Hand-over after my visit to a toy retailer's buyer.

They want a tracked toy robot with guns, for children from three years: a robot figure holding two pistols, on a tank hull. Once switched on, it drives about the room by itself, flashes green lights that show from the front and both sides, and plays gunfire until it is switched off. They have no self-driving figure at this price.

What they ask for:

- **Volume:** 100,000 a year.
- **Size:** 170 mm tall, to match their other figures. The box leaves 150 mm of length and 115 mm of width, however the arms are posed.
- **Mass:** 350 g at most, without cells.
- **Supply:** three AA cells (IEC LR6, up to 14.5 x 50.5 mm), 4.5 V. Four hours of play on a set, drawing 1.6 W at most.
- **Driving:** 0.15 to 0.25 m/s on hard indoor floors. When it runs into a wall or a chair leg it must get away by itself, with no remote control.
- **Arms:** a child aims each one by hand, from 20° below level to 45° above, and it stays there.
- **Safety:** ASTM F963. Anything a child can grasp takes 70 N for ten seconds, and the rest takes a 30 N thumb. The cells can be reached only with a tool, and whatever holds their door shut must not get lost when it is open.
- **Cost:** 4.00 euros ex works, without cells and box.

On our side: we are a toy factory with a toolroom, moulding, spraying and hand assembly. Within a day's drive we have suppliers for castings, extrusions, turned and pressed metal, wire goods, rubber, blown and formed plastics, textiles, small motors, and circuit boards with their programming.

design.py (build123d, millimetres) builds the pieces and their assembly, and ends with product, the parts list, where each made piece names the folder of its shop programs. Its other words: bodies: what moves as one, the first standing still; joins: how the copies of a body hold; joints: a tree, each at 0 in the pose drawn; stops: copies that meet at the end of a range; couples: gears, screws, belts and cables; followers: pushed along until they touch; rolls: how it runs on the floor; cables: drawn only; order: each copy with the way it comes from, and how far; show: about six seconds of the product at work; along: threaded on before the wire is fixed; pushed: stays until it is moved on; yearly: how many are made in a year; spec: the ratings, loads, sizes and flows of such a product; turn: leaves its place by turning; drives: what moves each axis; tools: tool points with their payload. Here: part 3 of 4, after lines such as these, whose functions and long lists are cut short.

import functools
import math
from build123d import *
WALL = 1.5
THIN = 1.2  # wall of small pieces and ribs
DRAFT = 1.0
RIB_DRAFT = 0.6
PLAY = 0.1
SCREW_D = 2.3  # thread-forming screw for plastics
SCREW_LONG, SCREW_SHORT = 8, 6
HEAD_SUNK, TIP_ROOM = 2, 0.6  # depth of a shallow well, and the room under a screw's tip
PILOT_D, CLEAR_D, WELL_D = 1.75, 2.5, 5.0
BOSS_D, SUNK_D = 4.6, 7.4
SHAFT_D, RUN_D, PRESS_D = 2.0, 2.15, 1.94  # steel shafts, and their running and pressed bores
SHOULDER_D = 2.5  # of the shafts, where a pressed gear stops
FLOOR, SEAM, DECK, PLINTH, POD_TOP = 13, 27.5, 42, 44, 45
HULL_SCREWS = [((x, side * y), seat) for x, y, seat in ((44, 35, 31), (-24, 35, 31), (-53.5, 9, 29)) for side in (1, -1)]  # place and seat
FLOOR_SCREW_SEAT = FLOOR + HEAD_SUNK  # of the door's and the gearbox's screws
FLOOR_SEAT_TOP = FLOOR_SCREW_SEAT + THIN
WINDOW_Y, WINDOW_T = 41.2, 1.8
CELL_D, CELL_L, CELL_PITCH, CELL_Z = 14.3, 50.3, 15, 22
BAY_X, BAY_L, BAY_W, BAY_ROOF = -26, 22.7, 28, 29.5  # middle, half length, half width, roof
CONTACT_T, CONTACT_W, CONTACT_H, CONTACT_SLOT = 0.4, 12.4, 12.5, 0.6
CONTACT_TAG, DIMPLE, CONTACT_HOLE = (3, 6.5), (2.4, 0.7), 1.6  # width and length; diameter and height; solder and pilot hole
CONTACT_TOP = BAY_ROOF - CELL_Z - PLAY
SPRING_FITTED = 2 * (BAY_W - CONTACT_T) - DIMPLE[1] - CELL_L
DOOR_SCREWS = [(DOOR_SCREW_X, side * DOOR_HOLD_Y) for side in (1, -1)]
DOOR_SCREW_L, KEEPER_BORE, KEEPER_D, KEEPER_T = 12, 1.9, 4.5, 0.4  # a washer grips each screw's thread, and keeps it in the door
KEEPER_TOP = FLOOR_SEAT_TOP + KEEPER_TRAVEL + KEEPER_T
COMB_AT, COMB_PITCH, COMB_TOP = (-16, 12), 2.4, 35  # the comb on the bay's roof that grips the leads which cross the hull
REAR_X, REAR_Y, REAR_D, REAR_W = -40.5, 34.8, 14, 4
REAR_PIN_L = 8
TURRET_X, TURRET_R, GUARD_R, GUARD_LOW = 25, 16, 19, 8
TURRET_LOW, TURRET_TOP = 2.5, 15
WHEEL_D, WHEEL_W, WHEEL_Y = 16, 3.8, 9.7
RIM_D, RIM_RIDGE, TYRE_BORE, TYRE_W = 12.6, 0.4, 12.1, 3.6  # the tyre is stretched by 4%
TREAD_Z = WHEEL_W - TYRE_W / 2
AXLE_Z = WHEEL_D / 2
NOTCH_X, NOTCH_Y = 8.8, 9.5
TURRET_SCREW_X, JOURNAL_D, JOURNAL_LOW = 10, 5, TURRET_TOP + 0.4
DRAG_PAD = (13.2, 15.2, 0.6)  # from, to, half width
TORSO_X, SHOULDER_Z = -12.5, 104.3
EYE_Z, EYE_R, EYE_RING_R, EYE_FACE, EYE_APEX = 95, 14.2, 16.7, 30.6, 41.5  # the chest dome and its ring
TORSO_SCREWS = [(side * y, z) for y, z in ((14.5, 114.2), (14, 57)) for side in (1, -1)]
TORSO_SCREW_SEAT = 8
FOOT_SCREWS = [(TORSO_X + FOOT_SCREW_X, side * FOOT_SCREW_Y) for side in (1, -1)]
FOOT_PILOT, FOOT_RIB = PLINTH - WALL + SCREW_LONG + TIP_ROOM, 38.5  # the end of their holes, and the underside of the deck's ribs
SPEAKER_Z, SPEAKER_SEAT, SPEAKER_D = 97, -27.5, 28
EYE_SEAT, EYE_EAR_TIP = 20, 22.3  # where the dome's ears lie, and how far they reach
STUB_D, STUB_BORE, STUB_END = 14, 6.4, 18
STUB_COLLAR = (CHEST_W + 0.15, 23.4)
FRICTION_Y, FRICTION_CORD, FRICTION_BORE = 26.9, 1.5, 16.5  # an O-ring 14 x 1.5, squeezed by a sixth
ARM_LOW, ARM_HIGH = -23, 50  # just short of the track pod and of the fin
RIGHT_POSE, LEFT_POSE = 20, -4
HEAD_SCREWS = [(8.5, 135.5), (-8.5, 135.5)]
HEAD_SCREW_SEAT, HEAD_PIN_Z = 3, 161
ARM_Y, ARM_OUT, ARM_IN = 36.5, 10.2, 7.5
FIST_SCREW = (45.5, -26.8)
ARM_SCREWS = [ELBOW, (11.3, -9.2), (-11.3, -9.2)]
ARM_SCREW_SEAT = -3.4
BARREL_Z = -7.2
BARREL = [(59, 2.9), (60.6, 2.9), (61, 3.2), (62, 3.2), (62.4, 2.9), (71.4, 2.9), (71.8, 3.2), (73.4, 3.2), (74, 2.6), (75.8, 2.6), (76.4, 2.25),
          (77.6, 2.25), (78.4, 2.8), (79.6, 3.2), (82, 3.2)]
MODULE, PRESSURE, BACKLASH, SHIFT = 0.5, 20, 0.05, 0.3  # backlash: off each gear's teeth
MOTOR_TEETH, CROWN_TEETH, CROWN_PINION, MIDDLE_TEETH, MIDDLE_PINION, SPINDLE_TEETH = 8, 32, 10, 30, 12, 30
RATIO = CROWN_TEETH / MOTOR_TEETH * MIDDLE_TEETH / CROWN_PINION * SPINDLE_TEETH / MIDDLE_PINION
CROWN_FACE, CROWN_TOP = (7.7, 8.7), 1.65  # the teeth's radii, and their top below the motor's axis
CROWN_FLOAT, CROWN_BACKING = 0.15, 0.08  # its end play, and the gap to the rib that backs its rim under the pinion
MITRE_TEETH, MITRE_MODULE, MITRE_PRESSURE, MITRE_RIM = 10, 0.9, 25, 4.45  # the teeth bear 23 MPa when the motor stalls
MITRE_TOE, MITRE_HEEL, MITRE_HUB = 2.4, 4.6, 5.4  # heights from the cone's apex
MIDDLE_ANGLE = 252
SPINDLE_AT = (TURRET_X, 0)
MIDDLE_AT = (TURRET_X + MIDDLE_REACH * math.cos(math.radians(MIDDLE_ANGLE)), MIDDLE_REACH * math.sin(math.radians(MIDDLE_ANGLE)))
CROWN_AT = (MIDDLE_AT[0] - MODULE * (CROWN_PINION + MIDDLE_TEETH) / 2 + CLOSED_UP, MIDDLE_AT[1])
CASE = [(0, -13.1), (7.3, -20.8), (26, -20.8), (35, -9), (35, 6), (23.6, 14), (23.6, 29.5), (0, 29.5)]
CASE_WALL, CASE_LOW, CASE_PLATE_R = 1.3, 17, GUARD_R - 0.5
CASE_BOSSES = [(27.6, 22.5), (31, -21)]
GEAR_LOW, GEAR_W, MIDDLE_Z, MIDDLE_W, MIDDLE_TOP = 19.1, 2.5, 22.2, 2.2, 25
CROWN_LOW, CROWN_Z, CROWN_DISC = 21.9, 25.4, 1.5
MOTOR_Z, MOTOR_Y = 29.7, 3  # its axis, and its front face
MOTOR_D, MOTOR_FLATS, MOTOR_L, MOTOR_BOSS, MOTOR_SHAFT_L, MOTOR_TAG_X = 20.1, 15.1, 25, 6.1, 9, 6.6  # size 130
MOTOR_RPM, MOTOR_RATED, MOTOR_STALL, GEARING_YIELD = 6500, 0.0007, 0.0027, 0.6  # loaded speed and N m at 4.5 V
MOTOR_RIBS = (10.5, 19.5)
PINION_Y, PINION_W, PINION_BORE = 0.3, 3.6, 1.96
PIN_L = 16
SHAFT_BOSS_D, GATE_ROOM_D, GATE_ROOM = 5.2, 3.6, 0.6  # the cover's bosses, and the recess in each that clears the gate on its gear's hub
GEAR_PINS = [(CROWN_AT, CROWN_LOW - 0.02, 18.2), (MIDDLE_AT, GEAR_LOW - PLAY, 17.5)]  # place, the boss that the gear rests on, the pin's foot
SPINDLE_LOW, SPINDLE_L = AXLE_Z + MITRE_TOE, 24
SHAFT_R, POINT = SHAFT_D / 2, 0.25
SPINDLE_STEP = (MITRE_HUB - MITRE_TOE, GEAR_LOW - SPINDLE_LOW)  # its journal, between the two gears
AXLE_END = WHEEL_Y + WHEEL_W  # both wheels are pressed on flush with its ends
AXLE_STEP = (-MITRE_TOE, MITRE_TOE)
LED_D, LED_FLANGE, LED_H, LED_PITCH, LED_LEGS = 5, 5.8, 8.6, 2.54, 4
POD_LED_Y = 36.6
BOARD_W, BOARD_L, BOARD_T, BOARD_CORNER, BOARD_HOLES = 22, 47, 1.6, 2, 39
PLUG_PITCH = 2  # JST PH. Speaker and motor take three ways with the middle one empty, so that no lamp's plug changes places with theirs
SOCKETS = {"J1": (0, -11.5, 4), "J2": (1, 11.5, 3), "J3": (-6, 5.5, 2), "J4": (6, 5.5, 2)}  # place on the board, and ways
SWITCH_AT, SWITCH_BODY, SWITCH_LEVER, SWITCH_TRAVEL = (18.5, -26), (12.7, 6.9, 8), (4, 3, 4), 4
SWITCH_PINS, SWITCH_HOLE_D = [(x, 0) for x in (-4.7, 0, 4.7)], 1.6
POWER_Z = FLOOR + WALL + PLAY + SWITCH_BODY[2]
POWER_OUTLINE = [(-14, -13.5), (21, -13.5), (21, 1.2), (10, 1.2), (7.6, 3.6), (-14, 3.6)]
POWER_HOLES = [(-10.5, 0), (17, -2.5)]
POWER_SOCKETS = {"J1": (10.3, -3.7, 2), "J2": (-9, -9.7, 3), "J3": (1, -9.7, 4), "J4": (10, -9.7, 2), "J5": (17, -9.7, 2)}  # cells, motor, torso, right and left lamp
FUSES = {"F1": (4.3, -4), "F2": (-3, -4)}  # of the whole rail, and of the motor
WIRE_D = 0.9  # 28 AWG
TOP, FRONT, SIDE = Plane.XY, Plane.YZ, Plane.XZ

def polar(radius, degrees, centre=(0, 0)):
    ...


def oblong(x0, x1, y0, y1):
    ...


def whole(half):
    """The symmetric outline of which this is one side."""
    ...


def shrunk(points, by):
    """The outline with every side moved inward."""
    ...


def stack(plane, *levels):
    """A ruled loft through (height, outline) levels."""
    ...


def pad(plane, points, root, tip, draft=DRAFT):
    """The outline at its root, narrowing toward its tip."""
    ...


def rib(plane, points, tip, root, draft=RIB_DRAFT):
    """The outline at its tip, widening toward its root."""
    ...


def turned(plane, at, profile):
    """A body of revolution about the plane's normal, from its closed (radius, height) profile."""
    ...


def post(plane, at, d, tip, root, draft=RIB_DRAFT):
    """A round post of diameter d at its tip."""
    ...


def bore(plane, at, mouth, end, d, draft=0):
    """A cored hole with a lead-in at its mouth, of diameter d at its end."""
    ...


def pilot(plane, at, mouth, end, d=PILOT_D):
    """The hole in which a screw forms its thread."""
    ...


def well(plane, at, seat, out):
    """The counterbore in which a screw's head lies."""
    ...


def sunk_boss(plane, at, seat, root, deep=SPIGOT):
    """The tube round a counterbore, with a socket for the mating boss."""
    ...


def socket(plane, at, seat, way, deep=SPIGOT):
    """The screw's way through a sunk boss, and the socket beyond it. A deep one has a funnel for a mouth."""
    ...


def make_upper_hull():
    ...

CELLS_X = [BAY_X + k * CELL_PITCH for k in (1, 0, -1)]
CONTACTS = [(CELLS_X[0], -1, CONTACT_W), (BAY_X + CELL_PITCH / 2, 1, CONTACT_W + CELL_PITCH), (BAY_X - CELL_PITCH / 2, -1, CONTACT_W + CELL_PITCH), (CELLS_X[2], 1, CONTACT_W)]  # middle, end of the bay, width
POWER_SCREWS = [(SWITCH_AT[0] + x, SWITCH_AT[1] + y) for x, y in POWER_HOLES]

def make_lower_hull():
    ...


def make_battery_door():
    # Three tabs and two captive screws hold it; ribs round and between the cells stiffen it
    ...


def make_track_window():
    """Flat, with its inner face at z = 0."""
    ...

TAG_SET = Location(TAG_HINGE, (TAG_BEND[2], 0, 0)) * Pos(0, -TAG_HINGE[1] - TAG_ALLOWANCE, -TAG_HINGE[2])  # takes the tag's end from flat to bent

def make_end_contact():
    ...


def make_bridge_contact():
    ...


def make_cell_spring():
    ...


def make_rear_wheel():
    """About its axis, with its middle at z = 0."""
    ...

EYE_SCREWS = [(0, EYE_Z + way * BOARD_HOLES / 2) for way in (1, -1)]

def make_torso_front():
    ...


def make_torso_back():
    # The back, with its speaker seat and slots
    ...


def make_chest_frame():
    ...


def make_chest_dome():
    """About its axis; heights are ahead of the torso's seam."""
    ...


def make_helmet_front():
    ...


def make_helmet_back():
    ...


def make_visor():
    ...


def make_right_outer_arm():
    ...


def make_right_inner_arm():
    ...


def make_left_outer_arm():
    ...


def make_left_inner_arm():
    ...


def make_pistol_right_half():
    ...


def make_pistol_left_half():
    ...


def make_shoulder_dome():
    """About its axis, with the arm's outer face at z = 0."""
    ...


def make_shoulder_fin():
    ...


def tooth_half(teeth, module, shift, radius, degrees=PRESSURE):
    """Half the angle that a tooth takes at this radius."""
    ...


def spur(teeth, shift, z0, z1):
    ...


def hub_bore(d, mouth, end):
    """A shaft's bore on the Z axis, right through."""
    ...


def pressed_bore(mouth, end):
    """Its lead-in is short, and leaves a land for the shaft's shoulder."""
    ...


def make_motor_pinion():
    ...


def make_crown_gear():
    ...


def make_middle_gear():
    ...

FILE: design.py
def make_spindle_gear():
    top = MOTOR_Z - 0.2
    with BuildPart() as gear:
        add(spur(SPINDLE_TEETH, -SHIFT, GEAR_LOW, GEAR_LOW + GEAR_W))
        add(post(TOP, (0, 0), 4.2, top, GEAR_LOW + 1))
        add(pressed_bore(GEAR_LOW, top), mode=Mode.SUBTRACT)
    return gear.part


def mitre_outline(height):
    """The teeth of the back cone's spur gear, seen from the apex on a plane at this height."""
    virtual, cone = MITRE_TEETH * math.sqrt(2), MITRE_MODULE * MITRE_TEETH / math.sqrt(2)
    flank = [(math.tan(math.pi / 4 + math.atan(rise * MITRE_MODULE / cone)) * height, math.degrees(tooth_half(virtual, MITRE_MODULE, 0, cone + rise * MITRE_MODULE, MITRE_PRESSURE)) * math.sqrt(2))
             for rise in (-1.15, -0.55, 0, 0.45, 0.9)]
    return [polar(r, k * 360 / MITRE_TEETH + way * half) for k in range(MITRE_TEETH) for way in (-1, 1) for r, half in flank[::-way]]


def make_mitre_gear():
    """With the apex of its cone at the origin. A disc behind the teeth ties them together."""
    with BuildPart() as gear:
        add(stack(TOP, *[(h, mitre_outline(h)) for h in (MITRE_TOE, MITRE_HEEL)]))
        Cylinder(MITRE_RIM, 2 * MITRE_HUB, mode=Mode.INTERSECT)
        add(turned(TOP, (0, 0), [(0, MITRE_HEEL), (MITRE_RIM, MITRE_HEEL), (MITRE_RIM, MITRE_HUB - 0.15), (JOURNAL_D / 2, MITRE_HUB), (0, MITRE_HUB)]))
        add(pressed_bore(MITRE_HUB, MITRE_TOE), mode=Mode.SUBTRACT)
    return gear.part


def stepped(low, step, high):
    """The profile of a shaft with pointed ends, and a thicker length between its two shoulders."""
    return [(0, low), (SHAFT_R - POINT, low), (SHAFT_R, low + POINT), (SHAFT_R, step[0]), (SHOULDER_D / 2, step[0]),
            (SHOULDER_D / 2, step[1]), (SHAFT_R, step[1]), (SHAFT_R, high - POINT), (SHAFT_R - POINT, high), (0, high)]


SPINDLE_PROFILE, AXLE_PROFILE = stepped(0, SPINDLE_STEP, SPINDLE_L), stepped(-AXLE_END, AXLE_STEP, AXLE_END)


def shaft(profile):
    with BuildPart() as part:
        with BuildSketch(SIDE):
            Polygon(*profile, align=None)
        revolve(axis=Axis.Z)
    return part.part


def make_spindle():
    return shaft(SPINDLE_PROFILE)


def make_drive_axle():
    return shaft(AXLE_PROFILE)


def ridge(r):
    """The ring round a rim that keeps its tyre on."""
    return [(r, TREAD_Z - 0.7), (r + RIM_RIDGE, TREAD_Z - 0.2), (r + RIM_RIDGE, TREAD_Z + 0.2), (r, TREAD_Z + 0.7)]


def make_driven_wheel():
    """With its inner face at z = 0."""
    r = RIM_D / 2
    with BuildPart() as wheel:
        with BuildSketch(SIDE):
            with BuildLine():
                Polyline((0, 0), (2.4, 0), (2.6, 0.2), (r, 0.2), *ridge(r), (r, WHEEL_W - 0.3), (r - 0.3, WHEEL_W), (r - 1.2, WHEEL_W), (r - 1.3, 1.5), (2.5, 1.5), (2.4, WHEEL_W), (0, WHEEL_W), close=True)
            make_face()
        revolve(axis=Axis.Z)
        add(hub_bore(PRESS_D, 0, WHEEL_W), mode=Mode.SUBTRACT)
    return wheel.part


def make_tyre():
    """As moulded, in the wheel's frame."""
    r, flank = TYRE_BORE / 2, WHEEL_W - TYRE_W
    with BuildPart() as tyre:
        with BuildSketch(SIDE):
            with BuildLine():
                Polyline((r, flank), *ridge(r), (r, WHEEL_W), (WHEEL_D / 2, WHEEL_W), (WHEEL_D / 2, flank), close=True)
            make_face()
        revolve(axis=Axis.Z)
        fillet(tyre.edges().filter_by(GeomType.CIRCLE).group_by(SortBy.RADIUS)[-1], 0.5)
    return tyre.part


# Turret, about its swivel axis
def turret_skin(way, inset=0):
    """The outer form of the body (1) or the cover (-1); with an inset, the room inside it."""
    end = (TURRET_TOP if way > 0 else TURRET_LOW) - way * inset
    with BuildPart() as skin:
        add(post(TOP, (0, 0), 2 * (TURRET_R - inset), AXLE_Z, end, -DRAFT))
        add([pad(TOP, oblong(-NOTCH_X - inset, NOTCH_X + inset, side * (NOTCH_Y - inset), side * 20), AXLE_Z, end, -RIB_DRAFT) for side in (1, -1)], mode=Mode.SUBTRACT)
    return skin.part


TURRET_SCREWS = [(TURRET_SCREW_X, 0), (-TURRET_SCREW_X, 0)]
TURRET_SCREW_SEAT = TURRET_TOP - WALL - TIP_ROOM - SCREW_LONG


def axle_bore():
    return post(SIDE, (0, AXLE_Z), RUN_D, -NOTCH_Y - 1, NOTCH_Y + 1, 0)


def thrust_rib(root):
    """Backs the axle's mitre gear."""
    return rib(TOP, oblong(-3, 3, -MITRE_HUB - PLAY - THIN, -MITRE_HUB - PLAY), AXLE_Z, root)


def make_turret_body():
    roof, tip, (near, far, half) = TURRET_TOP - WALL, TURRET_SCREW_SEAT + WALL, DRAG_PAD
    with BuildPart() as body:
        add(turret_skin(1))
        add(turret_skin(1, WALL), mode=Mode.SUBTRACT)
        add(turned(TOP, (0, 0), [(0, TURRET_TOP), (JOURNAL_D / 2 + 0.02, TURRET_TOP), (JOURNAL_D / 2 - 0.02, GEAR_LOW - 0.6), (JOURNAL_D / 2 - 0.3, GEAR_LOW - 0.3), (0, GEAR_LOW - 0.3)]))
        add([thrust_rib(roof + 0.3), *(post(TOP, at, BOSS_D, tip, roof + 0.3) for at in TURRET_SCREWS)])
        add([rib(TOP, oblong(way * near, way * far, -half, half), CASE_LOW, TURRET_TOP - 0.3) for way in (1, -1)])
        add([axle_bore(), hub_bore(SHOULDER_D + RUN_D - SHAFT_D, roof, GEAR_LOW - 0.3)], mode=Mode.SUBTRACT)
        add([pilot(TOP, at, tip, roof) for at in TURRET_SCREWS], mode=Mode.SUBTRACT)
    return body.part


def make_turret_cover():
    with BuildPart() as cover:
        add(turret_skin(-1))
        add(turret_skin(-1, THIN), mode=Mode.SUBTRACT)
        add(rib(TOP, oblong(-2, 2, -MITRE_HUB - PLAY, -MITRE_TOE), AXLE_Z - MITRE_RIM - 0.25, AXLE_Z), mode=Mode.SUBTRACT)  # clears the mitre gear
        add([thrust_rib(TURRET_LOW + 0.5), *(sunk_boss(TOP, at, TURRET_SCREW_SEAT, TURRET_LOW + 0.5) for at in TURRET_SCREWS)])
        add([axle_bore(), *(cut for at in TURRET_SCREWS for cut in (well(TOP, at, TURRET_SCREW_SEAT, TURRET_LOW - 1), socket(TOP, at, TURRET_SCREW_SEAT, 1)))], mode=Mode.SUBTRACT)
    return cover.part


# Gearbox case, in the hull's frame and parted at the motor's axis
CASE_TOP = MOTOR_Z + MOTOR_FLATS / 2 + 0.05 + CASE_WALL


def motor_ribs(root):
    cradle = [rib(TOP, oblong(0.6, CASE[6][0] - 0.6, y - 0.6, y + 0.6), MOTOR_Z, root) for y in MOTOR_RIBS]
    return [*cradle, rib(TOP, oblong(0.6, CROWN_AT[0] + 4.6, MOTOR_Y - 1.4, MOTOR_Y - 0.15), MOTOR_Z, root)]


def motor_room():
    at, back = (CROWN_AT[0], MOTOR_Z), MOTOR_Y + MOTOR_L
    can = post(SIDE, at, MOTOR_D + 0.1, -MOTOR_Y - 1, -back + 1, 0) & pad(TOP, oblong(-5, 30, 0, 40), MOTOR_Z - MOTOR_FLATS / 2 - 0.05, MOTOR_Z + MOTOR_FLATS / 2 + 0.05, 0)
    tags = [(at[0] + x, at[1] + z) for x, z in whole([(7.4, -3.3), (7.8, 0), (7.4, 3.3)])]
    return [can, post(SIDE, at, MOTOR_BOSS + 0.1, 0, -MOTOR_Y, 0), pad(SIDE, tags, -back + 1, -back - 3, 0)]


def make_gearbox_base():
    floor = CASE_LOW + WALL
    with BuildPart() as base:
        with BuildSketch(TOP.offset(CASE_LOW)):
            Polygon(*shrunk(CASE, -0.4), align=None)
            with Locations(SPINDLE_AT):
                Circle(CASE_PLATE_R)
            with Locations(*CASE_BOSSES):
                Circle(4.6)
        extrude(amount=WALL)
        add(rib(TOP, CASE, MOTOR_Z, floor))
        add(rib(TOP, shrunk(CASE, CASE_WALL + 0.1), floor, MOTOR_Z + 1), mode=Mode.SUBTRACT)
        add(motor_ribs(floor - 0.2))
        add([post(TOP, at, BOSS_D, tip, CASE_LOW + 0.5) for at in CASE_BOSSES for tip in (MOTOR_Z, FLOOR_SEAT_TOP)])
        add([post(TOP, SPINDLE_AT, 9, GEAR_LOW - 0.1, CASE_LOW + 0.5), post(TOP, SPINDLE_AT, 8.4, JOURNAL_LOW, CASE_LOW + 0.5)])
        add([post(TOP, at, 4.4, seat, CASE_LOW + 0.5) for at, seat, _ in GEAR_PINS])
        add(Pos(CROWN_AT) * rib(TOP, oblong(-THIN / 2, THIN / 2, CROWN_FACE[0] - 1, MOTOR_Y - CROWN_AT[1] - 1), CROWN_Z - CROWN_BACKING, floor - 0.2))
        add(post(TOP, MIDDLE_AT, 4.4, WHEEL_D + 0.6, CASE_LOW + 0.5))  # floors the middle pin, clear of the tyres
        add(motor_room(), mode=Mode.SUBTRACT)
        add([bore(TOP, at, seat, foot, SHAFT_D + 0.04) for at, seat, foot in GEAR_PINS], mode=Mode.SUBTRACT)
        add(bore(TOP, SPINDLE_AT, JOURNAL_LOW, GEAR_LOW, JOURNAL_D + 0.15), mode=Mode.SUBTRACT)
        add([pilot(TOP, at, mouth, end) for at in CASE_BOSSES for mouth, end in ((FLOOR_SEAT_TOP, FLOOR_SCREW_SEAT + SCREW_SHORT + TIP_ROOM), (MOTOR_Z, MOTOR_Z + WALL - SCREW_LONG - TIP_ROOM))], mode=Mode.SUBTRACT)
    return base.part


def case_lid(inset):
    return pad(TOP, shrunk(CASE, inset), MOTOR_Z, CASE_TOP - inset, RIB_DRAFT)


def make_gearbox_cover():
    roof = CASE_TOP - CASE_WALL
    shafts = [(SPINDLE_AT, RUN_D, SPINDLE_LOW + SPINDLE_L + 0.4), *((at, SHAFT_D + 0.06, foot + PIN_L + 0.2) for at, _, foot in GEAR_PINS)]
    with BuildPart() as cover:
        add(case_lid(0))
        with BuildSketch(TOP.offset(MOTOR_Z)):
            for at, angle in zip(CASE_BOSSES, (180, 142)):
                with Locations(polar(1.5, angle, at)):
                    SlotCenterToCenter(3, 5.6, rotation=angle)
        extrude(amount=WALL)
        add(case_lid(CASE_WALL), mode=Mode.SUBTRACT)
        add([*motor_ribs(roof + 0.2), *(post(TOP, at, SHAFT_BOSS_D, MOTOR_Z, roof + 0.2) for at, _, _ in shafts)])
        add(Pos(MIDDLE_AT) * rib(TOP, oblong(SHAFT_R + 0.4, 3.6, -THIN / 2, THIN / 2), MIDDLE_TOP + 2 * PLAY, roof + 0.2))  # holds the middle gear down
        add(motor_room(), mode=Mode.SUBTRACT)
        add([post(TOP, at, GATE_ROOM_D, MOTOR_Z + GATE_ROOM, MIDDLE_TOP) for at, _, _ in shafts], mode=Mode.SUBTRACT)
        add([bore(TOP, at, MOTOR_Z + GATE_ROOM, end, d) for at, d, end in shafts], mode=Mode.SUBTRACT)
        add([post(TOP, at, 2, end + 1, CASE_TOP + 1, 3) for at, _, end in shafts], mode=Mode.SUBTRACT)  # cores the bosses
        add([post(TOP, at, CLEAR_D, MOTOR_Z - 1, MOTOR_Z + 2, 0) for at in CASE_BOSSES], mode=Mode.SUBTRACT)
    return cover.part


# Boards and bought parts
def socket_pins(x, y, ways):
    return [(x + (k - (ways - 1) / 2) * PLUG_PITCH, y) for k in range(ways)]


def make_board():
    with BuildPart() as board:
        with BuildSketch():
            RectangleRounded(BOARD_W, BOARD_L, BOARD_CORNER)
            with GridLocations(1, BOARD_HOLES, 1, 2):
                Circle(CLEAR_D / 2, mode=Mode.SUBTRACT)
            with GridLocations(LED_PITCH, 1, 2, 1):
                Circle(0.45, mode=Mode.SUBTRACT)
            with Locations(*[pin for place in SOCKETS.values() for pin in socket_pins(*place)]):
                Circle(0.375, mode=Mode.SUBTRACT)
        extrude(amount=BOARD_T)
    return board.part


def make_switch_board():
    with BuildPart() as board:
        with BuildSketch():
            Polygon(*POWER_OUTLINE, align=None)
            with Locations(*POWER_HOLES):
                Circle(CLEAR_D / 2, mode=Mode.SUBTRACT)
            with Locations(*SWITCH_PINS):
                Circle(SWITCH_HOLE_D / 2, mode=Mode.SUBTRACT)
            with Locations(*[pin for place in POWER_SOCKETS.values() for pin in socket_pins(*place)]):
                Circle(0.375, mode=Mode.SUBTRACT)
        extrude(amount=BOARD_T)
    return board.part


UP, DOWN = (Align.CENTER, Align.CENTER, Align.MIN), (Align.CENTER, Align.CENTER, Align.MAX)

def make_socket(ways):
    """JST PH top-entry header, about the middle of its pins."""
    length = (ways - 1) * PLUG_PITCH + 3.9
    with BuildPart() as header:
        with Locations((0, -0.55)):
            Box(length, 4.5, 6, align=UP)
        with Locations((0, -0.55, 1.8)):
            Box(length - 1, 3.5, 5, align=UP, mode=Mode.SUBTRACT)
        with Locations((0, 1.5, 2.5)):
            Box(1.2, 1, 4, align=UP, mode=Mode.SUBTRACT)  # keyway
        with Locations(*socket_pins(0, 0, ways)):
            Cylinder(0.32, 3.4, align=DOWN)
    return header.part


def make_plug(ways):
    """JST PHR housing, in its header's frame."""
    length = (ways - 1) * PLUG_PITCH + 2.9
    with BuildPart() as plug:
        with Locations((0, -0.55, 1.8)):
            Box(length + 0.03, 3.5, 6.2, align=UP)  # a friction fit
        with Locations((0, 1.4, 2.6)):
            Box(1, 0.6, 5.4, align=UP)  # key
        with Locations((0, -0.55, 7)):
            Box(length + 0.9, 3.5, 1, align=UP)
    return plug.part


def make_lamp():
    with BuildPart() as lamp:
        Cylinder(LED_FLANGE / 2, 1, align=UP)
        Cylinder(LED_D / 2, LED_H, align=UP)
        fillet(lamp.edges().sort_by(Axis.Z)[-1], LED_D / 2 - 0.15)
        with GridLocations(LED_PITCH, 1, 2, 1):
            Box(0.5, 0.5, LED_LEGS, align=DOWN)
    return lamp.part


def make_motor():
    with BuildPart() as motor:
        for shrink, length in ((0, MOTOR_L - 5), (1, MOTOR_L)):  # can and end cap
            with BuildSketch():
                Circle((MOTOR_D - shrink) / 2)
                Rectangle(MOTOR_D + 1, MOTOR_FLATS - shrink, mode=Mode.INTERSECT)
            extrude(amount=-length)
        fillet(motor.faces().sort_by(Axis.Z)[-1].edges(), 0.9)
        Cylinder(MOTOR_BOSS / 2, 1.6, align=UP)
        Cylinder(SHAFT_D / 2 + 0.02, 5.2, mode=Mode.SUBTRACT)
        with Locations((0, 0, -MOTOR_L)):
            Cylinder(MOTOR_BOSS / 2, 1.5, align=DOWN)
            with GridLocations(2 * MOTOR_TAG_X, 1, 2, 1):
                Box(0.4, 2, 3, align=DOWN)
    return motor.part


def make_motor_shaft():
    with BuildPart() as shaft:
        with Locations((0, 0, -2.5)):
            Cylinder(SHAFT_D / 2, MOTOR_SHAFT_L + 2.5, align=UP)
        chamfer(shaft.edges().group_by(Axis.Z)[-1], 0.2)
    return shaft.part


def make_capacitor():
    """Its legs lie on the motor's tags, in the motor's frame."""
    z = -MOTOR_L - 2.5
    with BuildPart() as capacitor:
        with Locations((0, 3.4, z - 0.6)):
            Cylinder(2, 2)
        with Locations((0, 2.2, z)):
            Box(2 * MOTOR_TAG_X + 0.4, 0.5, 0.5)
        with Locations((MOTOR_TAG_X, 1, z), (-MOTOR_TAG_X, 1, z)):
            Box(0.4, 1.2, 0.5, align=(Align.CENTER, Align.MIN, Align.CENTER))
    return capacitor.part


def make_switch():
    """It stands on z = 0, with its pins below."""
    (length, width, height), (along, wide, _) = SWITCH_BODY, SWITCH_LEVER
    with BuildPart() as switch:
        Box(length - 0.4, width - 0.4, height, align=UP)
        with Locations((0, 0, height)):
            Box(length, width, height - 0.8, align=DOWN)  # steel frame
            Box(along + SWITCH_TRAVEL + 0.2, wide + 0.2, 1, align=DOWN, mode=Mode.SUBTRACT)
        with Locations(*SWITCH_PINS):
            Box(1.2, 0.4, 3.2, align=DOWN)
    return switch.part


def make_switch_lever():
    """In the switch's frame, at on."""
    along, wide, out = SWITCH_LEVER
    with BuildPart() as lever:
        with Locations((-SWITCH_TRAVEL / 2, 0, SWITCH_BODY[2] - 0.95)):
            Box(along, wide, out + 0.95, align=UP)
    return lever.part


def make_fuse():
    """Size 1206."""
    with BuildPart() as fuse:
        Box(3.2, 1.6, 0.8, align=UP)
    return fuse.part


def make_speaker():
    """Its rim's front is at z = 0, the magnet below."""
    r = SPEAKER_D / 2
    with BuildPart() as speaker:
        with BuildSketch(SIDE):
            with BuildLine():
                Polyline((0, -1), (4.8, -1.8), (r - 2, -0.5), (r - 2, 0), (r, 0), (r, -1.1), (r - 2.3, -1.1), (11.3, -3.1), (6.75, -3.1), (6.75, -5), (0, -5), close=True)
            make_face()
        revolve(axis=Axis.Z)
        with Locations((0, -8.9, -3.1)):
            Box(5.2, 3.6, 0.8, align=DOWN)  # solder pads
    return speaker.part


def make_cell():
    with BuildPart() as cell:
        Cylinder(CELL_D / 2, CELL_L - 1.2, align=UP)
        chamfer(cell.edges().filter_by(GeomType.CIRCLE), 0.4)
        Cylinder(2.55, CELL_L, align=UP)
    return cell.part


def make_screw(d, length, head, height, point):
    with BuildPart() as screw:
        with BuildSketch(SIDE):
            with BuildLine():
                Polyline((0, -length), (d / 2 - point * 0.5, -length), (d / 2, point - length), (d / 2, 0), (head / 2, 0), (head / 2, height * 0.55), (head / 3, height), (0, height), close=True)
            make_face()
        revolve(axis=Axis.Z)
        with Locations((0, 0, height)):
            for turn in (0, 90):
                Box(head * 0.55, 0.6, height * 1.2, rotation=(0, 0, turn), mode=Mode.SUBTRACT)
    return screw.part


def make_washer(bore_d, outside, thickness):
    with BuildPart() as washer:
        Cylinder(outside / 2, thickness, align=UP)
        Cylinder(bore_d / 2, thickness, align=UP, mode=Mode.SUBTRACT)
    return washer.part


def make_pin(length):
    with BuildPart() as pin:
        Cylinder(SHAFT_D / 2, length, align=UP)
        chamfer(pin.edges().filter_by(GeomType.CIRCLE), 0.2)
    return pin.part


def make_friction_ring():
    with BuildPart() as ring:
        Torus((STUB_D + FRICTION_CORD) / 2, FRICTION_CORD / 2)
    return ring.part


# Places
def facing(origin, normal, x_dir=None):
    return Plane(origin, x_dir=x_dir, z_dir=normal).location


def shoulder(side):
    return Location((TORSO_X, side * ARM_Y, SHOULDER_Z), (0, -(RIGHT_POSE if side < 0 else LEFT_POSE), 0))


def on_arm(side, at, outward, way=1):
    """A place on an arm, facing outward (1) or inward (-1)."""
    return shoulder(side) * facing((at[0], side * outward, at[1]), (0, side * way, 0), (1, 0, 0))


def from_below(at, z):
    return Location((*at, z), (180, 0, 0))


def from_behind(at, x):
    return facing((TORSO_X + x, *at), (-1, 0, 0))


def on_contact(x, side, lift=0):
    return facing((x, side * (BAY_W - lift), CELL_Z), (0, -side, 0), (side, 0, 0))


def meshed(angle, teeth, toward, mate_teeth):
    """The angle at which a gear meshes with one that stands at this angle."""
    return toward + 180 - 180 / mate_teeth - (angle - toward) * teeth / mate_teeth


SIDES = (-1, 1)  # right, left
TORSO, TURRET = Location((TORSO_X, 0, 0)), Location((TURRET_X, 0, 0))
MOTOR = Location((CROWN_AT[0], MOTOR_Y, MOTOR_Z), (90, 0, 0))
BOARD = facing((TORSO_X + EYE_SEAT - WALL, 0, EYE_Z), (-1, 0, 0), (0, -1, 0))
SPEAKER = facing((TORSO_X + SPEAKER_SEAT, 0, SPEAKER_Z), (-1, 0, 0), (0, 1, 0))
POWER = Location((*SWITCH_AT, POWER_Z))
SWITCH = POWER * Rotation(0, 180, 0)
PLUGS = {name: BOARD * Location((x, y, BOARD_T)) for name, (x, y, _) in SOCKETS.items()}
POWER_PLUGS = {name: POWER * Location((x, y, BOARD_T)) for name, (x, y, _) in POWER_SOCKETS.items()}
HARNESS_PLUGS = [PLUGS["J1"], POWER_PLUGS["J3"]]
LOAD_PLUGS = [PLUGS["J2"], POWER_PLUGS["J2"]]  # speaker, motor
LEAD_PLUGS = [*(PLUGS[name] for name in ("J3", "J4")), *(POWER_PLUGS[name] for name in ("J1", "J4", "J5"))]
WHEELS = [facing((TURRET_X, side * WHEEL_Y, AXLE_Z), (0, side, 0)) for side in SIDES]
POD_LAMPS = [facing((0, side * POD_LED_Y, SEAM), (0, side, 0), (1, 0, 0)) for side in SIDES]
ARM_LAMPS = [on_arm(side, (0, 0), STUB_COLLAR[0] - ARM_Y - 1) for side in SIDES]
CELL_ENDS = list(zip(CELLS_X, (1, -1, 1)))  # where each cell's minus end lies
MIDDLE_TURN = meshed(0, CROWN_PINION, 0, MIDDLE_TEETH)
SPINDLE_TURN = meshed(MIDDLE_TURN, MIDDLE_PINION, MIDDLE_ANGLE - 180, SPINDLE_TEETH)

if __name__ == "__main__":
    long_screw, short_screw, door_screw = (make_screw(SCREW_D, length, 4.4, 1.9, 1.8) for length in (SCREW_LONG, SCREW_SHORT, DOOR_SCREW_L))
    window, fin, dome, lamp, tyre, mitre = make_track_window(), make_shoulder_fin(), make_shoulder_dome(), make_lamp(), make_tyre(), make_mitre_gear()
    pistol_right, pistol_left, rear_wheel, bridge = make_pistol_right_half(), make_pistol_left_half(), make_rear_wheel(), make_bridge_contact()
    assembly = Compound(children=[
        Location() * make_lower_hull(),  # Lower hull-1
        Location() * make_upper_hull(),  # Upper hull-1
        Location() * make_battery_door(),  # Battery door-1
        *[facing((0, side * WINDOW_Y, SEAM), (0, side, 0), (1, 0, 0)) * window for side in SIDES],  # Track window
        *[facing((REAR_X, side * REAR_Y, REAR_D / 2), (0, 1, 0)) * rear_wheel for side in SIDES],  # Rear wheel
        *[facing((REAR_X, side * REAR_Y - REAR_PIN_L / 2, REAR_D / 2), (0, 1, 0)) * make_pin(REAR_PIN_L) for side in SIDES],  # Wheel pin
        *[on_contact(x, side) * make_end_contact() for x, side, _ in CONTACTS[::3]],  # End contact
        *[on_contact(x, side) * bridge for x, side, _ in CONTACTS[1:3]],  # Bridge contact
        *[on_contact(x, side, CONTACT_T) * make_cell_spring() for x, side in CELL_ENDS],  # Cell spring
        *[on_contact(x, side, CONTACT_T + SPRING_FITTED) * make_cell() for x, side in CELL_ENDS],  # Cell
        SWITCH * make_switch(),  # Switch-1
        SWITCH * make_switch_lever(),  # Switch lever-1
        POWER * make_switch_board(),  # Switch board-1
        POWER * Location((*FUSES["F1"], BOARD_T)) * make_fuse(),  # Fuse-1
        POWER * Location((*FUSES["F2"], BOARD_T)) * make_fuse(),  # Motor fuse-1
        Location() * make_gearbox_base(),  # Gearbox base-1
        Location() * make_gearbox_cover(),  # Gearbox cover-1
        MOTOR * make_motor(),  # Motor-1
        MOTOR * make_motor_shaft(),  # Motor shaft-1
        MOTOR * make_capacitor(),  # Capacitor-1
        MOTOR * Location((0, 0, MOTOR_Y - PINION_Y), (0, 0, 180 / MOTOR_TEETH)) * make_motor_pinion(),  # Motor pinion-1
        Location(CROWN_AT) * make_crown_gear(),  # Crown gear-1
        Location(MIDDLE_AT, MIDDLE_TURN) * make_middle_gear(),  # Middle gear-1
        Location(SPINDLE_AT, SPINDLE_TURN) * make_spindle_gear(),  # Spindle gear-1
        *[Location((*at, foot)) * make_pin(PIN_L) for at, _, foot in GEAR_PINS],  # Gear pin
        Location((*SPINDLE_AT, SPINDLE_LOW)) * make_spindle(),  # Spindle-1
        Location((*SPINDLE_AT, AXLE_Z)) * mitre,  # Mitre gear-1
        Location((*SPINDLE_AT, AXLE_Z), (90, 0, 180 / MITRE_TEETH)) * mitre,  # Mitre gear-2
        TURRET * make_turret_body(),  # Turret body-1
        TURRET * make_turret_cover(),  # Turret cover-1
        facing((TURRET_X, 0, AXLE_Z), (0, 1, 0)) * make_drive_axle(),  # Drive axle-1
        *[place * make_driven_wheel() for place in WHEELS],  # Driven wheel
        *[place * tyre for place in WHEELS],  # Tyre
        TORSO * make_torso_front(),  # Torso front-1
        TORSO * make_torso_back(),  # Torso back-1
        TORSO * make_chest_frame(),  # Chest frame-1
        facing((TORSO_X, 0, EYE_Z), (1, 0, 0), (0, 1, 0)) * make_chest_dome(),  # Chest dome-1
        *[TORSO * Rotation(0, 0, turn) * fin for turn in (180, 0)],  # Shoulder fin
        TORSO * make_helmet_front(),  # Helmet front-1
        TORSO * make_helmet_back(),  # Helmet back-1
        TORSO * make_visor(),  # Visor-1
        shoulder(-1) * make_right_outer_arm(),  # Right outer arm-1
        shoulder(-1) * make_right_inner_arm(),  # Right inner arm-1
        shoulder(1) * make_left_outer_arm(),  # Left outer arm-1
        shoulder(1) * make_left_inner_arm(),  # Left inner arm-1
        *[shoulder(side) * pistol_right for side in SIDES],  # Pistol right half
        *[shoulder(side) * pistol_left for side in SIDES],  # Pistol left half
        *[on_arm(side, (0, 0), ARM_OUT) * dome for side in SIDES],  # Shoulder dome
        *[on_arm(side, (0, 0), FRICTION_Y - ARM_Y) * make_friction_ring() for side in SIDES],  # Friction ring
        BOARD * make_board(),  # Board-1
        *[place * lamp for place in (*POD_LAMPS, *ARM_LAMPS, BOARD * Rotation(180, 0, 0))],  # Lamp
        *[place * make_socket(4) for place in HARNESS_PLUGS],  # Harness socket
        *[place * make_plug(4) for place in HARNESS_PLUGS],  # Harness plug
        *[place * make_socket(3) for place in LOAD_PLUGS],  # Load socket
        *[place * make_plug(3) for place in LOAD_PLUGS],  # Load plug
        *[place * make_socket(2) for place in LEAD_PLUGS],  # Lead socket
        *[place * make_plug(2) for place in LEAD_PLUGS],  # Lead plug
        SPEAKER * make_speaker(),  # Speaker-1
        *[from_below(at, PLINTH - WALL) * long_screw for at in FOOT_SCREWS],  # Foot screw
        *[from_below(at, seat) * long_screw for at, seat in HULL_SCREWS],  # Hull screw
        *[from_below(at, FLOOR_SCREW_SEAT) * door_screw for at in DOOR_SCREWS],  # Door screw
        *[Location((*at, KEEPER_TOP - KEEPER_T)) * make_washer(KEEPER_BORE, KEEPER_D, KEEPER_T) for at in DOOR_SCREWS],  # Keeper washer
        *[Location((*at, POWER_Z + BOARD_T)) * long_screw for at in POWER_SCREWS],  # Switch screw
        *[Location((*at, MOTOR_Z + WALL)) * long_screw for at in CASE_BOSSES],  # Gearbox screw
        *[from_below(at, FLOOR_SCREW_SEAT) * short_screw for at in CASE_BOSSES],  # Mounting screw
        *[TURRET * from_below(at, TURRET_SCREW_SEAT) * long_screw for at in TURRET_SCREWS],  # Turret screw
        *[from_behind(at, TORSO_SCREW_SEAT) * long_screw for at in TORSO_SCREWS],  # Torso screw
        *[from_behind(at, EYE_SEAT - WALL - BOARD_T) * long_screw for at in EYE_SCREWS],  # Board screw
        *[from_behind(at, HEAD_SCREW_SEAT) * long_screw for at in HEAD_SCREWS],  # Helmet screw
        *[on_arm(side, at, ARM_SCREW_SEAT, -1) * long_screw for side in SIDES for at in ARM_SCREWS],  # Arm screw
        *[on_arm(side, FIST_SCREW, ARM_SCREW_SEAT, -1) * long_screw for side in SIDES],  # Fist screw
    ])


def copies(name, *numbers):
    return [f"{name}-{n}" for n in numbers]


def spot(place, *point):
    return tuple((place * Location(point)).position)


def lead(colour, *points, last="hull"):
    """A wire through these points; its last two lie on the body named."""
    path = [Vector(p) for p in points]
    legs = [b - a for a, b in zip(path, path[1:])]
    ways = [(a / a.length**2 + b / b.length**2).normalized() for a, b in zip(legs[:1] + legs, legs + legs[-1:])]
    bodies = ["hull"] * (len(path) - 2) + [last] * 2
    return {"d": WIRE_D, "finish": f"{colour} plastic", "through": [[body, list(p), list(way)] for body, p, way in zip(bodies, path, ways)]}


def from_plug(place, pin, ways=2):
    x = socket_pins(0, 0, ways)[pin - 1][0]
    return [spot(place, x, -0.55, z) for z in (8, 10.5)]


def to_power(name, pin):
    return from_plug(POWER_PLUGS[name], pin, POWER_SOCKETS[name][2])[::-1]


def harness_lead(colour, pin):
    """From the chest board down the waist, and round the bay's roof in a loop, so that it is plugged in before the hull is closed."""
    k = (2.5 - pin) * 1.2
    waist = [(TORSO_X - 6, k, 79), (TORSO_X - 12, k, 68), (TORSO_X - 2, k, 55), (TORSO_X, k, PLINTH + 2), (TORSO_X - 1, k, FOOT_RIB), (TORSO_X - 7, k, 35.5)]
    loop = [(-30, 6 + k, 37), (-42 - k, 4 + k, 37), (-46 - k, -8, 37), (-40 - k, -20 - k, 37.5), (-22, -23 - k, 36.8), (-6, -22 - k, 36.8), (6, -27 - k, 37.5), (15.5 - k, -32 - k / 2, 38)]
    return lead(colour, *from_plug(PLUGS["J1"], pin, 4), *waist, *loop, *to_power("J3", pin))


def across_hull(slot):
    """Through the comb, and on over the bay's roof toward the switch board."""
    (x, y), k = COMB_AT, slot - 2
    return [*[(x + k * COMB_PITCH, y + dy, COMB_TOP - 2) for dy in (3, 0, -3)], (x + 2 + k * 1.2, -8, 32.5), (-7 + k * 0.8, -17.5 + k * 0.8, 32.5)]


def speaker_lead(colour, pin):
    """It hangs down the waist in a loop, long enough to be plugged in with the back lying beside."""
    k = (1.5 - pin) * 2.7
    loop = [(-13, k - 1, 100.5), (-15.5, 3 + k / 2, 91), (-17, 6.5 + k / 2, 76), (-20, 6.5 + k / 2, 60), (-25.5, 6.5 + k / 2, 54), (-30, 6.5 + k / 2, 61), (-31, 6.5 + k / 2, 80), (-29, 3 + k / 2, 98), (-31, k, 105)]
    return lead(colour, *from_plug(PLUGS["J2"], 2 * pin - 1, 3), *loop, spot(SPEAKER, k, -8.9, -3.9))


def lamp_leg(place, pin):
    return spot(place, (pin - 1.5) * LED_PITCH, 0, -LED_LEGS)


def shoulder_lead(name, side, pin):
    k, x = SIDES.index(side), (pin - 1.5) * 1.6
    return lead(("red", "black")[pin - 1], *from_plug(PLUGS[name], pin), (TORSO_X + x, side * 6.5, SHOULDER_Z - 5 - x),
                (TORSO_X - 2.5 + x, side * 11, SHOULDER_Z - 2.5), (TORSO_X + x, side * 17.5, SHOULDER_Z),
                spot(ARM_LAMPS[k], x, 0, -LED_LEGS - 3), lamp_leg(ARM_LAMPS[k], pin), last=("right arm", "left arm")[k])


PLUS_TAG, MINUS_TAG = (spot(on_contact(x, side) * TAG_SET, 0, CONTACT_TOP + CONTACT_TAG[1] - 0.4, CONTACT_T) for x, side, _ in CONTACTS[::3])
MOTOR_TAGS = [spot(MOTOR, way * MOTOR_TAG_X, -0.5, -MOTOR_L - 3) for way in (-1, 1)]
MUZZLES = [spot(shoulder(side), BARREL[-1][0], 0, BARREL_Z) for side in SIDES]
POD_LEGS = [[lamp_leg(place, pin) for pin in (1, 2)] for place in POD_LAMPS]


def arm_steps(side, hand, k):
    out, inward = [0, side, 0], [0, -side, 0]
    return [
        {"group": f"{hand} pistol", "steps": [{"put": [f"Pistol left half-{k}"]}, {"put": [f"Pistol right half-{k}"], "from": [0, -1, 0], "travel": 8}]},
        {"group": f"{hand} arm", "steps": [
            {"put": [f"{hand.title()} inner arm-1"]},
            {"put": [f"Friction ring-{k}"], "in_place": "opened"},
            {"put": [f"Lamp-{k + 2}"], "from": inward, "travel": 25},
            {"put": [f"@{hand} pistol"], "from": out, "travel": 15},
            {"put": [f"Shoulder dome-{k}"], "from": out, "travel": 10},
            {"put": [f"{hand.title()} outer arm-1"], "from": out, "travel": 22},
            {"put": [*copies("Arm screw", 3 * k - 2, 3 * k - 1, 3 * k), f"Fist screw-{k}"], "from": inward, "travel": 25}]},
        {"group": f"{hand} shoulder", "steps": [{"put": [f"@{hand} arm"]}, {"put": [f"Shoulder fin-{k}"], "from": [0, 0, 1], "travel": 15}]}]  # the fin straddles the arm, and both go in together


def arm_body(hand, k):
    return [f"{hand} inner arm-1", f"{hand} outer arm-1", f"Pistol right half-{k}", f"Pistol left half-{k}", f"Shoulder dome-{k}", f"Friction ring-{k}", f"Lamp-{k + 2}", f"Fist screw-{k}", *copies("Arm screw", 3 * k - 2, 3 * k - 1, 3 * k)]


def hinge(name, on, at, axis, moves=None, **more):
    return {"name": name, "type": "hinge", "on": on, "moves": moves or name, "at": list(at), "axis": axis, **more}


def made(material, finish, *names, **more):
    return {name: {"folder": name.lower().replace(" ", "_"), "material": material, "finish": finish, **more} for name in names}


BLUE, GREEN, PALE_GREEN = "#1592dc plastic", "#8fd63c translucent plastic", "#c4e67a translucent plastic"
MOTOR_NAME, SWITCH_NAME = "small brushed DC motor 130, 6 V, 12500 rpm, knurled shaft", "slide switch SPDT, 12.7 x 6.9, 4 mm travel, lever 4"  # the switch is rated 3 A
ABOVE, BELOW, BEHIND, AHEAD, LEFT, RIGHT = [0, 0, 1], [0, 0, -1], [-1, 0, 0], [1, 0, 0], [0, 1, 0], [0, -1, 0]
POWER_PARTS = ["Fuse-1", "Motor fuse-1", "Harness socket-2", "Load socket-2", *copies("Lead socket", 3, 4, 5)]
DOOR_SWING = 20
DOOR_BACK, DOOR_DOWN = polar(5, DOOR_SWING)  # draws the tabs out of their windows

product = {
    "name": "Tracked toy robot with two pistols",
    "yearly": 100000,
    "pieces": {
        **made("ABS", BLUE, "Lower hull", "Upper hull", "Battery door", "Torso front", "Torso back", "Shoulder fin"),
        **made("ABS", BLUE, "Helmet front", "Helmet back", "Right outer arm", "Right inner arm", "Left outer arm", "Left inner arm"),
        **made("PS", GREEN, "Track window", "Shoulder dome"),
        **made("PS", PALE_GREEN, "Chest dome"),
        **made("ABS", "black plastic", "Visor"),
        **made("ABS", "#d8d8dc paint", "Chest frame"),
        **made("ABS", "#8e8680 metallic paint", "Pistol right half", "Pistol left half"),
        **made("PA6", BLUE, "Turret body", "Turret cover"),
        **made("acetal (POM)", "white plastic", "Gearbox base", "Gearbox cover", "Motor pinion", "Middle gear", "Mitre gear"),
        **made("PA6", "#eee6cc plastic", "Crown gear", "Spindle gear"),
        **made("PP", "black plastic", "Driven wheel"),
        **made("PP", BLUE, "Rear wheel"),
        **made("TPE", "black rubber", "Tyre"),
        **made("cold-heading steel C10C", "nickel", "Spindle", "Drive axle"),
        **made("steel DC01", "nickel", "End contact", "Bridge contact", set=True),
        **made("spring steel", "nickel", "Cell spring"),
        **made("FR4", "green", "Board", "Switch board"),
        "Motor": {"bought": MOTOR_NAME, "material": "steel", "finish": "zinc steel", "grams": 16.6},
        "Motor shaft": {"bought": MOTOR_NAME, "material": "steel", "finish": "steel", "grams": 0.27},
        "Capacitor": {"bought": "ceramic disc capacitor 100 nF 50 V", "material": "ceramic", "finish": "#c8823c plastic", "grams": 0.15},
        "Switch": {"bought": SWITCH_NAME, "material": "zinc steel", "finish": "zinc steel", "grams": 1.54},
        "Switch lever": {"bought": SWITCH_NAME, "material": "pom", "finish": "black plastic", "grams": 0.3},
        "Fuse": {"bought": "resettable PTC fuse 1206, 6 V, holds 0.5 A, trips at 1 A", "material": "epoxy", "finish": "black plastic", "grams": 0.02},
        "Motor fuse": {"bought": "resettable PTC fuse 1206, 16 V, holds 0.25 A, trips at 0.5 A", "material": "epoxy", "finish": "black plastic", "grams": 0.02},
        "Speaker": {"bought": "toy speaker with a film cone, 28 mm, 32 ohm, 0.5 W", "material": "zinc steel", "finish": "zinc steel", "grams": 5.5},
        "Lamp": {"bought": "LED 5", "finish": "clear"},
        "Harness socket": {"bought": "JST B4B-PH-K socket, 4 ways, 2 A", "material": "PA6", "finish": "white plastic", "grams": 0.25},
        "Harness plug": {"bought": "JST PHR-4 keyed plug, 4 ways, 2 A", "material": "PA6", "finish": "white plastic", "grams": 0.2},
        "Load socket": {"bought": "JST B3B-PH-K socket, 3 ways, 2 A", "material": "PA6", "finish": "white plastic", "grams": 0.2},
        "Load plug": {"bought": "JST PHR-3 keyed plug, 3 ways, 2 A", "material": "PA6", "finish": "white plastic", "grams": 0.15},
        "Lead socket": {"bought": "JST B2B-PH-K socket, 2 ways, 2 A", "material": "PA6", "finish": "white plastic", "grams": 0.15},
        "Lead plug": {"bought": "JST PHR-2 keyed plug, 2 ways, 2 A", "material": "PA6", "finish": "white plastic", "grams": 0.1},
        "Cell": {"bought": "CELL AA"},
        "Gear pin": {"bought": f"ISO2338 2x{PIN_L}"}, "Wheel pin": {"bought": f"ISO2338 2x{REAR_PIN_L}"},
        "Friction ring": {"bought": f"ORING {STUB_D}x{FRICTION_CORD}", "material": "rubber NBR"},
        "Keeper washer": {"bought": "nylon retaining washer for a 2.3 screw", "material": "PA6", "finish": "white plastic", "grams": 0.01},
        **{f"{name} screw": {"bought": f"TAPPING {SCREW_D}x{SCREW_LONG}"} for name in ("Hull", "Switch", "Gearbox", "Turret", "Foot", "Torso", "Board", "Helmet", "Arm", "Fist")},
        "Mounting screw": {"bought": f"TAPPING {SCREW_D}x{SCREW_SHORT}"},
        "Door screw": {"bought": f"TAPPING {SCREW_D}x{DOOR_SCREW_L}"},
    },
    "bodies": {
        "hull": ["Lower hull-1"],
        "turret": ["Turret body-1", "Turret cover-1", *copies("Turret screw", 1, 2)],
        "axle": ["Drive axle-1", "Mitre gear-2", *copies("Driven wheel", 1, 2), *copies("Tyre", 1, 2)],
        "spindle": ["Spindle-1", "Spindle gear-1", "Mitre gear-1"],
        "middle gear": ["Middle gear-1"], "crown gear": ["Crown gear-1"], "rotor": ["Motor shaft-1", "Motor pinion-1"],
        "right rear wheel": ["Rear wheel-1"], "left rear wheel": ["Rear wheel-2"],
        "right arm": arm_body("Right", 1), "left arm": arm_body("Left", 2),
        "switch": ["Switch lever-1"],
    },
    "joins": [
        ["Motor pinion-1", "Motor shaft-1", "press"], ["Spindle gear-1", "Spindle-1", "press"], ["Mitre gear-1", "Spindle-1", "press"],
        *[[part, "Drive axle-1", "press"] for part in ("Mitre gear-2", *copies("Driven wheel", 1, 2))],
        ["Tyre-1", "Driven wheel-1", "press"], ["Tyre-2", "Driven wheel-2", "press"],
        *[[contact, "Lower hull-1", "stake"] for contact in (*copies("End contact", 1, 2), *copies("Bridge contact", 1, 2))],
        ["Cell spring-1", "Bridge contact-1", "solder"], ["Cell spring-2", "Bridge contact-2", "solder"], ["Cell spring-3", "End contact-2", "solder"],
        ["Capacitor-1", "Motor-1", "solder"],
        *[[part, "Switch board-1", "solder"] for part in ("Switch-1", *POWER_PARTS)],
        *[[part, "Board-1", "solder"] for part in ("Lamp-5", "Harness socket-1", "Load socket-1", *copies("Lead socket", 1, 2))],
        *[[f"{name} plug-{k + 1}", f"{name} socket-{k + 1}", "press"] for name, places in (("Harness", HARNESS_PLUGS), ("Load", LOAD_PLUGS), ("Lead", LEAD_PLUGS)) for k in range(len(places))],  # plugged in by hand
        ["Lamp-1", "Track window-1", "glue"], ["Lamp-2", "Track window-2", "glue"], ["Lamp-3", "Right inner arm-1", "glue"], ["Lamp-4", "Left inner arm-1", "glue"],
        ["Speaker-1", "Torso back-1", "glue"], ["Chest frame-1", "Torso front-1", "glue"], ["Visor-1", "Helmet front-1", "glue"],
        *[[f"Pistol right half-{k}", f"Pistol left half-{k}", "glue"] for k in (1, 2)],
    ],
    "joints": [
        hinge("swivel", "hull", (*SPINDLE_AT, TURRET_TOP + 2), ABOVE, "turret"),
        hinge("axle", "turret", (TURRET_X, 0, AXLE_Z), LEFT),
        hinge("spindle", "hull", (*SPINDLE_AT, MOTOR_Z), ABOVE),
        hinge("middle gear", "hull", (*MIDDLE_AT, MIDDLE_Z), ABOVE),
        hinge("crown gear", "hull", (*CROWN_AT, CROWN_Z), ABOVE),
        hinge("rotor", "hull", (CROWN_AT[0], MOTOR_Y, MOTOR_Z), LEFT),
        hinge("right rear wheel", "hull", (REAR_X, -REAR_Y, REAR_D / 2), LEFT),
        hinge("left rear wheel", "hull", (REAR_X, REAR_Y, REAR_D / 2), LEFT),
        hinge("right shoulder", "hull", (TORSO_X, -FRICTION_Y, SHOULDER_Z), RIGHT, "right arm", range=[ARM_LOW - RIGHT_POSE, ARM_HIGH - RIGHT_POSE], holds_by=["Friction ring-1", "Torso front-1"]),
        hinge("left shoulder", "hull", (TORSO_X, FRICTION_Y, SHOULDER_Z), RIGHT, "left arm", range=[ARM_LOW - LEFT_POSE, ARM_HIGH - LEFT_POSE], holds_by=["Friction ring-2", "Torso front-1"]),
        {"name": "switch", "type": "slide", "on": "hull", "moves": "switch", "at": [*SWITCH_AT, POWER_Z - SWITCH_BODY[2] + 0.5], "axis": BEHIND, "range": [0, SWITCH_TRAVEL]},
    ],
    "stops": [
        *[{"joint": f"{hand.lower()} shoulder", "at": end - pose, "between": [f"{hand} inner arm-1", half]}
          for hand, pose in (("Right", RIGHT_POSE), ("Left", LEFT_POSE)) for end, half in ((ARM_LOW, "Torso front-1"), (ARM_HIGH, "Torso back-1"))],
        *[{"joint": "switch", "at": at, "between": ["Switch lever-1", "Switch-1"]} for at in (0, SWITCH_TRAVEL)],
    ],
    "followers": [{"joint": "axle", "between": ["Mitre gear-2", "Mitre gear-1"], "pushed": True}],
    "couples": [
        {"follows": "middle gear", "drive": "spindle", "ratio": -SPINDLE_TEETH / MIDDLE_PINION, "between": ["Middle gear-1", "Spindle gear-1"]},
        {"follows": "crown gear", "drive": "middle gear", "ratio": -MIDDLE_TEETH / CROWN_PINION, "between": ["Crown gear-1", "Middle gear-1"]},
        {"follows": "rotor", "drive": "crown gear", "ratio": CROWN_TEETH / MOTOR_TEETH, "between": ["Motor pinion-1", "Crown gear-1"]},
    ],
    "drives": [{"joint": "spindle", "by": ["Motor-1", "Motor shaft-1"], "speed": round(MOTOR_RPM / RATIO * 6),
                "rated": round(MOTOR_RATED * RATIO * GEARING_YIELD, 4), "peak": round(MOTOR_STALL * RATIO * GEARING_YIELD, 4)}],
    # It runs at about 0.2 m/s. After a bump it goes where the turret points, until the hull has trailed in behind it
    "rolls": {"along": AHEAD, "wheels": [["axle", "Tyre-1"], ["axle", "Tyre-2"], ["right rear wheel", "Rear wheel-1"], ["left rear wheel", "Rear wheel-2"]], "driven_by": "axle"},
    "tools": [{"on": f"Pistol right half-{k + 1}", "at": at, "payload_kg": 0} for k, at in enumerate(MUZZLES)],
    # One rail: 4.5 V from three AA cells, 0.3 A running and 0.85 A at starting, on 28 AWG wire and 2 A plugs.
    # Switch board: cells (J1) > PTC fuse > 3 A slide switch, which is the stop and cuts everything > torso harness (J3.1, J3.2),
    # and through a PTC fuse of its own the motor (J2, 100 nF across it). The motor runs on 0.15 A; held fast it draws 0.6 A, which trips that fuse.
    # Chest board: behind a guard diode, a sound and flash chip, bought with its program in mask ROM, drives the chest lamp, and through transistors
    # the shoulder lamps (J3, J4) at 8 mA each, the speaker (J2) at 130 mA, and the track lamps (J1.3, J1.4, then J5 and J4 of the switch board).
    # There is no brake, encoder, sensor or fan.
    "cables": [
        lead("red", PLUS_TAG, (-7, -24.4, 35), (0, -25, 35), (12, -25, 35.5), (22, -27, 37.5), *to_power("J1", 1)),
        lead("black", MINUS_TAG, (-36, 23, 35.5), (-24, 20.5, 34), *across_hull(0), (2, -23.6, 33), (14, -23.4, 34.5), (24, -25, 37), *to_power("J1", 2)),
        *[lead(colour, MOTOR_TAGS[pin - 1], *way, *across_hull(5 - pin), (-1, -24 - pin, 33), (0.5 + 3 * pin, -31, 36 + pin / 2), *to_power("J2", 2 * pin - 1))
          for colour, pin, way in (("red", 1, [(2.5, 34, 31), (-3, 32.5, 34), (-9, 23, 34)]), ("black", 2, [(15, 35, 32), (3, 36, 34.5), (-5, 33, 35.5), (-12, 23, 35.5)]))],
        *[harness_lead(colour, pin) for pin, colour in enumerate(("red", "black", "yellow", "orange"), 1)],
        *[lead(colour, POD_LEGS[0][pin - 1], (2.5 * pin - 3.5, -30.2, 29), (2.5 * pin - 3, -31.5, 33 + pin), (5, -35.5, 37.5 + pin), (21, -37, 38 + pin), *to_power("J4", pin))
          for colour, pin in (("yellow", 1), ("black", 2))],
        *[lead(colour, POD_LEGS[1][pin - 1], (2.5 * pin - 5, 31.2, 29.5), (-4.5, 31 + pin, 32), (-10 - pin, 30 + pin, 34), (-12 - 2 * pin, 22, 34.4), *across_hull(3 - pin),
               (3, -25 - pin, 35.5), (16, -26 - pin, 38), (30, -31 - pin, 38.5), *to_power("J5", pin)) for colour, pin in (("yellow", 1), ("black", 2))],
        *[shoulder_lead(name, side, pin) for name, side in (("J4", -1), ("J3", 1)) for pin in (1, 2)],
        speaker_lead("white", 1), speaker_lead("blue", 2),
    ],
    "order": [
        {"group": "spindle", "steps": [{"put": ["Spindle-1"]}, {"put": ["Mitre gear-1"], "from": BELOW, "travel": 6}]},
        *[{"group": f"wheel {k}", "steps": [{"put": [f"Driven wheel-{k}"]}, {"put": [f"Tyre-{k}"], "from": way, "travel": 6}]} for k, way in ((1, RIGHT), (2, LEFT))],
        {"group": "axle", "steps": [{"put": ["Drive axle-1"]}, {"put": ["Mitre gear-2"], "from": RIGHT, "travel": 15}, {"put": ["@wheel 1"], "from": RIGHT, "travel": 8}, {"put": ["@wheel 2"], "from": LEFT, "travel": 8}]},
        {"group": "motor", "steps": [{"put": ["Motor-1", "Motor shaft-1"]}, {"put": ["Motor pinion-1"], "from": RIGHT, "travel": 10}, {"put": ["Capacitor-1"], "from": ABOVE, "travel": 10}]},

        {"group": "gearbox", "steps": [
            {"put": ["Gearbox base-1"]}, {"put": ["Turret body-1"], "from": BELOW, "travel": 15}, {"put": ["@spindle"], "from": BELOW, "travel": 30},
            {"put": ["Spindle gear-1"], "from": ABOVE, "travel": 20},  # pressed down to its shoulder, with an anvil under the spindle's foot in the open turret
            {"put": ["@axle"], "from": BELOW, "travel": 15}, {"put": ["Turret cover-1"], "from": BELOW, "travel": 12}, {"put": copies("Turret screw", 1, 2), "from": BELOW, "travel": 15},
            {"put": copies("Gear pin", 1, 2), "from": ABOVE, "travel": 20}, {"put": ["Middle gear-1"], "from": ABOVE, "travel": 20}, {"put": ["Crown gear-1"], "from": ABOVE, "travel": 20},
            {"put": ["@motor"], "from": ABOVE, "travel": 20}, {"put": ["Gearbox cover-1"], "from": ABOVE, "travel": 15}, {"put": copies("Gearbox screw", 1, 2), "from": ABOVE, "travel": 20}]},
        *arm_steps(-1, "right", 1), *arm_steps(1, "left", 2),
        {"group": "head", "steps": [
            {"put": ["Helmet front-1"]}, {"put": ["Visor-1"], "from": BEHIND, "travel": 25}, {"put": ["Helmet back-1"], "from": BEHIND, "travel": 20}, {"put": copies("Helmet screw", 1, 2), "from": BEHIND, "travel": 40}]},
        {"group": "board", "steps": [{"put": ["Board-1"]}, {"put": ["Harness socket-1", "Load socket-1", *copies("Lead socket", 1, 2)], "from": BEHIND, "travel": 8}, {"put": ["Lamp-5"], "from": AHEAD, "travel": 8}]},
        {"group": "back", "steps": [{"put": ["Torso back-1"]}, {"put": ["Speaker-1"], "from": AHEAD, "travel": 45}]},
        {"group": "torso", "steps": [  # the front lies face down in a nest, which also carries the arms and the head until the back is on
            {"put": ["Torso front-1"]}, {"put": ["Chest frame-1"], "from": AHEAD, "travel": 12}, {"put": ["Chest dome-1"], "from": BEHIND, "travel": 45}, {"put": ["@board"], "from": BEHIND, "travel": 35},
            {"put": copies("Board screw", 1, 2), "from": BEHIND, "travel": 30}, {"put": ["Harness plug-1"], "from": BEHIND, "travel": 30},
            *[{"put": [f"@{hand} shoulder"], "from": BEHIND, "travel": 140} for hand in ("right", "left")],
            {"put": ["@head"], "from": BEHIND, "travel": 65}, {"put": ["Load plug-1", *copies("Lead plug", 1, 2)], "from": BEHIND, "travel": 70},
            {"put": ["@back"], "from": BEHIND, "travel": 65}, {"put": copies("Torso screw", 1, 2, 3, 4), "from": BEHIND, "travel": 65}]},
        {"group": "top", "steps": [{"put": ["Upper hull-1"]}, {"put": ["@torso"], "from": ABOVE, "travel": 15}, {"put": copies("Foot screw", 1, 2), "from": BELOW, "travel": 30}]},
        *[{"group": f"window {k}", "steps": [{"put": [f"Track window-{k}"]}, {"put": [f"Lamp-{k}"], "from": way, "travel": 12}]} for k, way in ((1, LEFT), (2, RIGHT))],
        *[{"group": f"rear wheel {k}", "steps": [{"put": [f"Rear wheel-{k}"]}, {"put": [f"Wheel pin-{k}"], "from": LEFT, "travel": 10}]} for k in (1, 2)],
        *[{"group": f"contact {k}", "steps": [{"put": [plate]}, {"put": [f"Cell spring-{k}"], "from": way, "travel": 6}]} for k, plate, way in ((1, "Bridge contact-1", RIGHT), (2, "Bridge contact-2", LEFT), (3, "End contact-2", RIGHT))],
        {"group": "switch board", "steps": [{"put": ["Switch board-1"]}, {"put": POWER_PARTS, "from": ABOVE, "travel": 8}, {"put": ["Switch-1", "Switch lever-1"], "from": BELOW, "travel": 8}]},
        {"put": ["Lower hull-1"]},
        {"put": ["End contact-1"], "from": BELOW, "travel": 35},
        *[{"put": [f"@contact {k}"], "from": BELOW, "travel": 35} for k in (1, 2, 3)],
        {"put": ["@gearbox"], "from": ABOVE, "travel": 40}, {"put": copies("Mounting screw", 1, 2), "from": BELOW, "travel": 25},
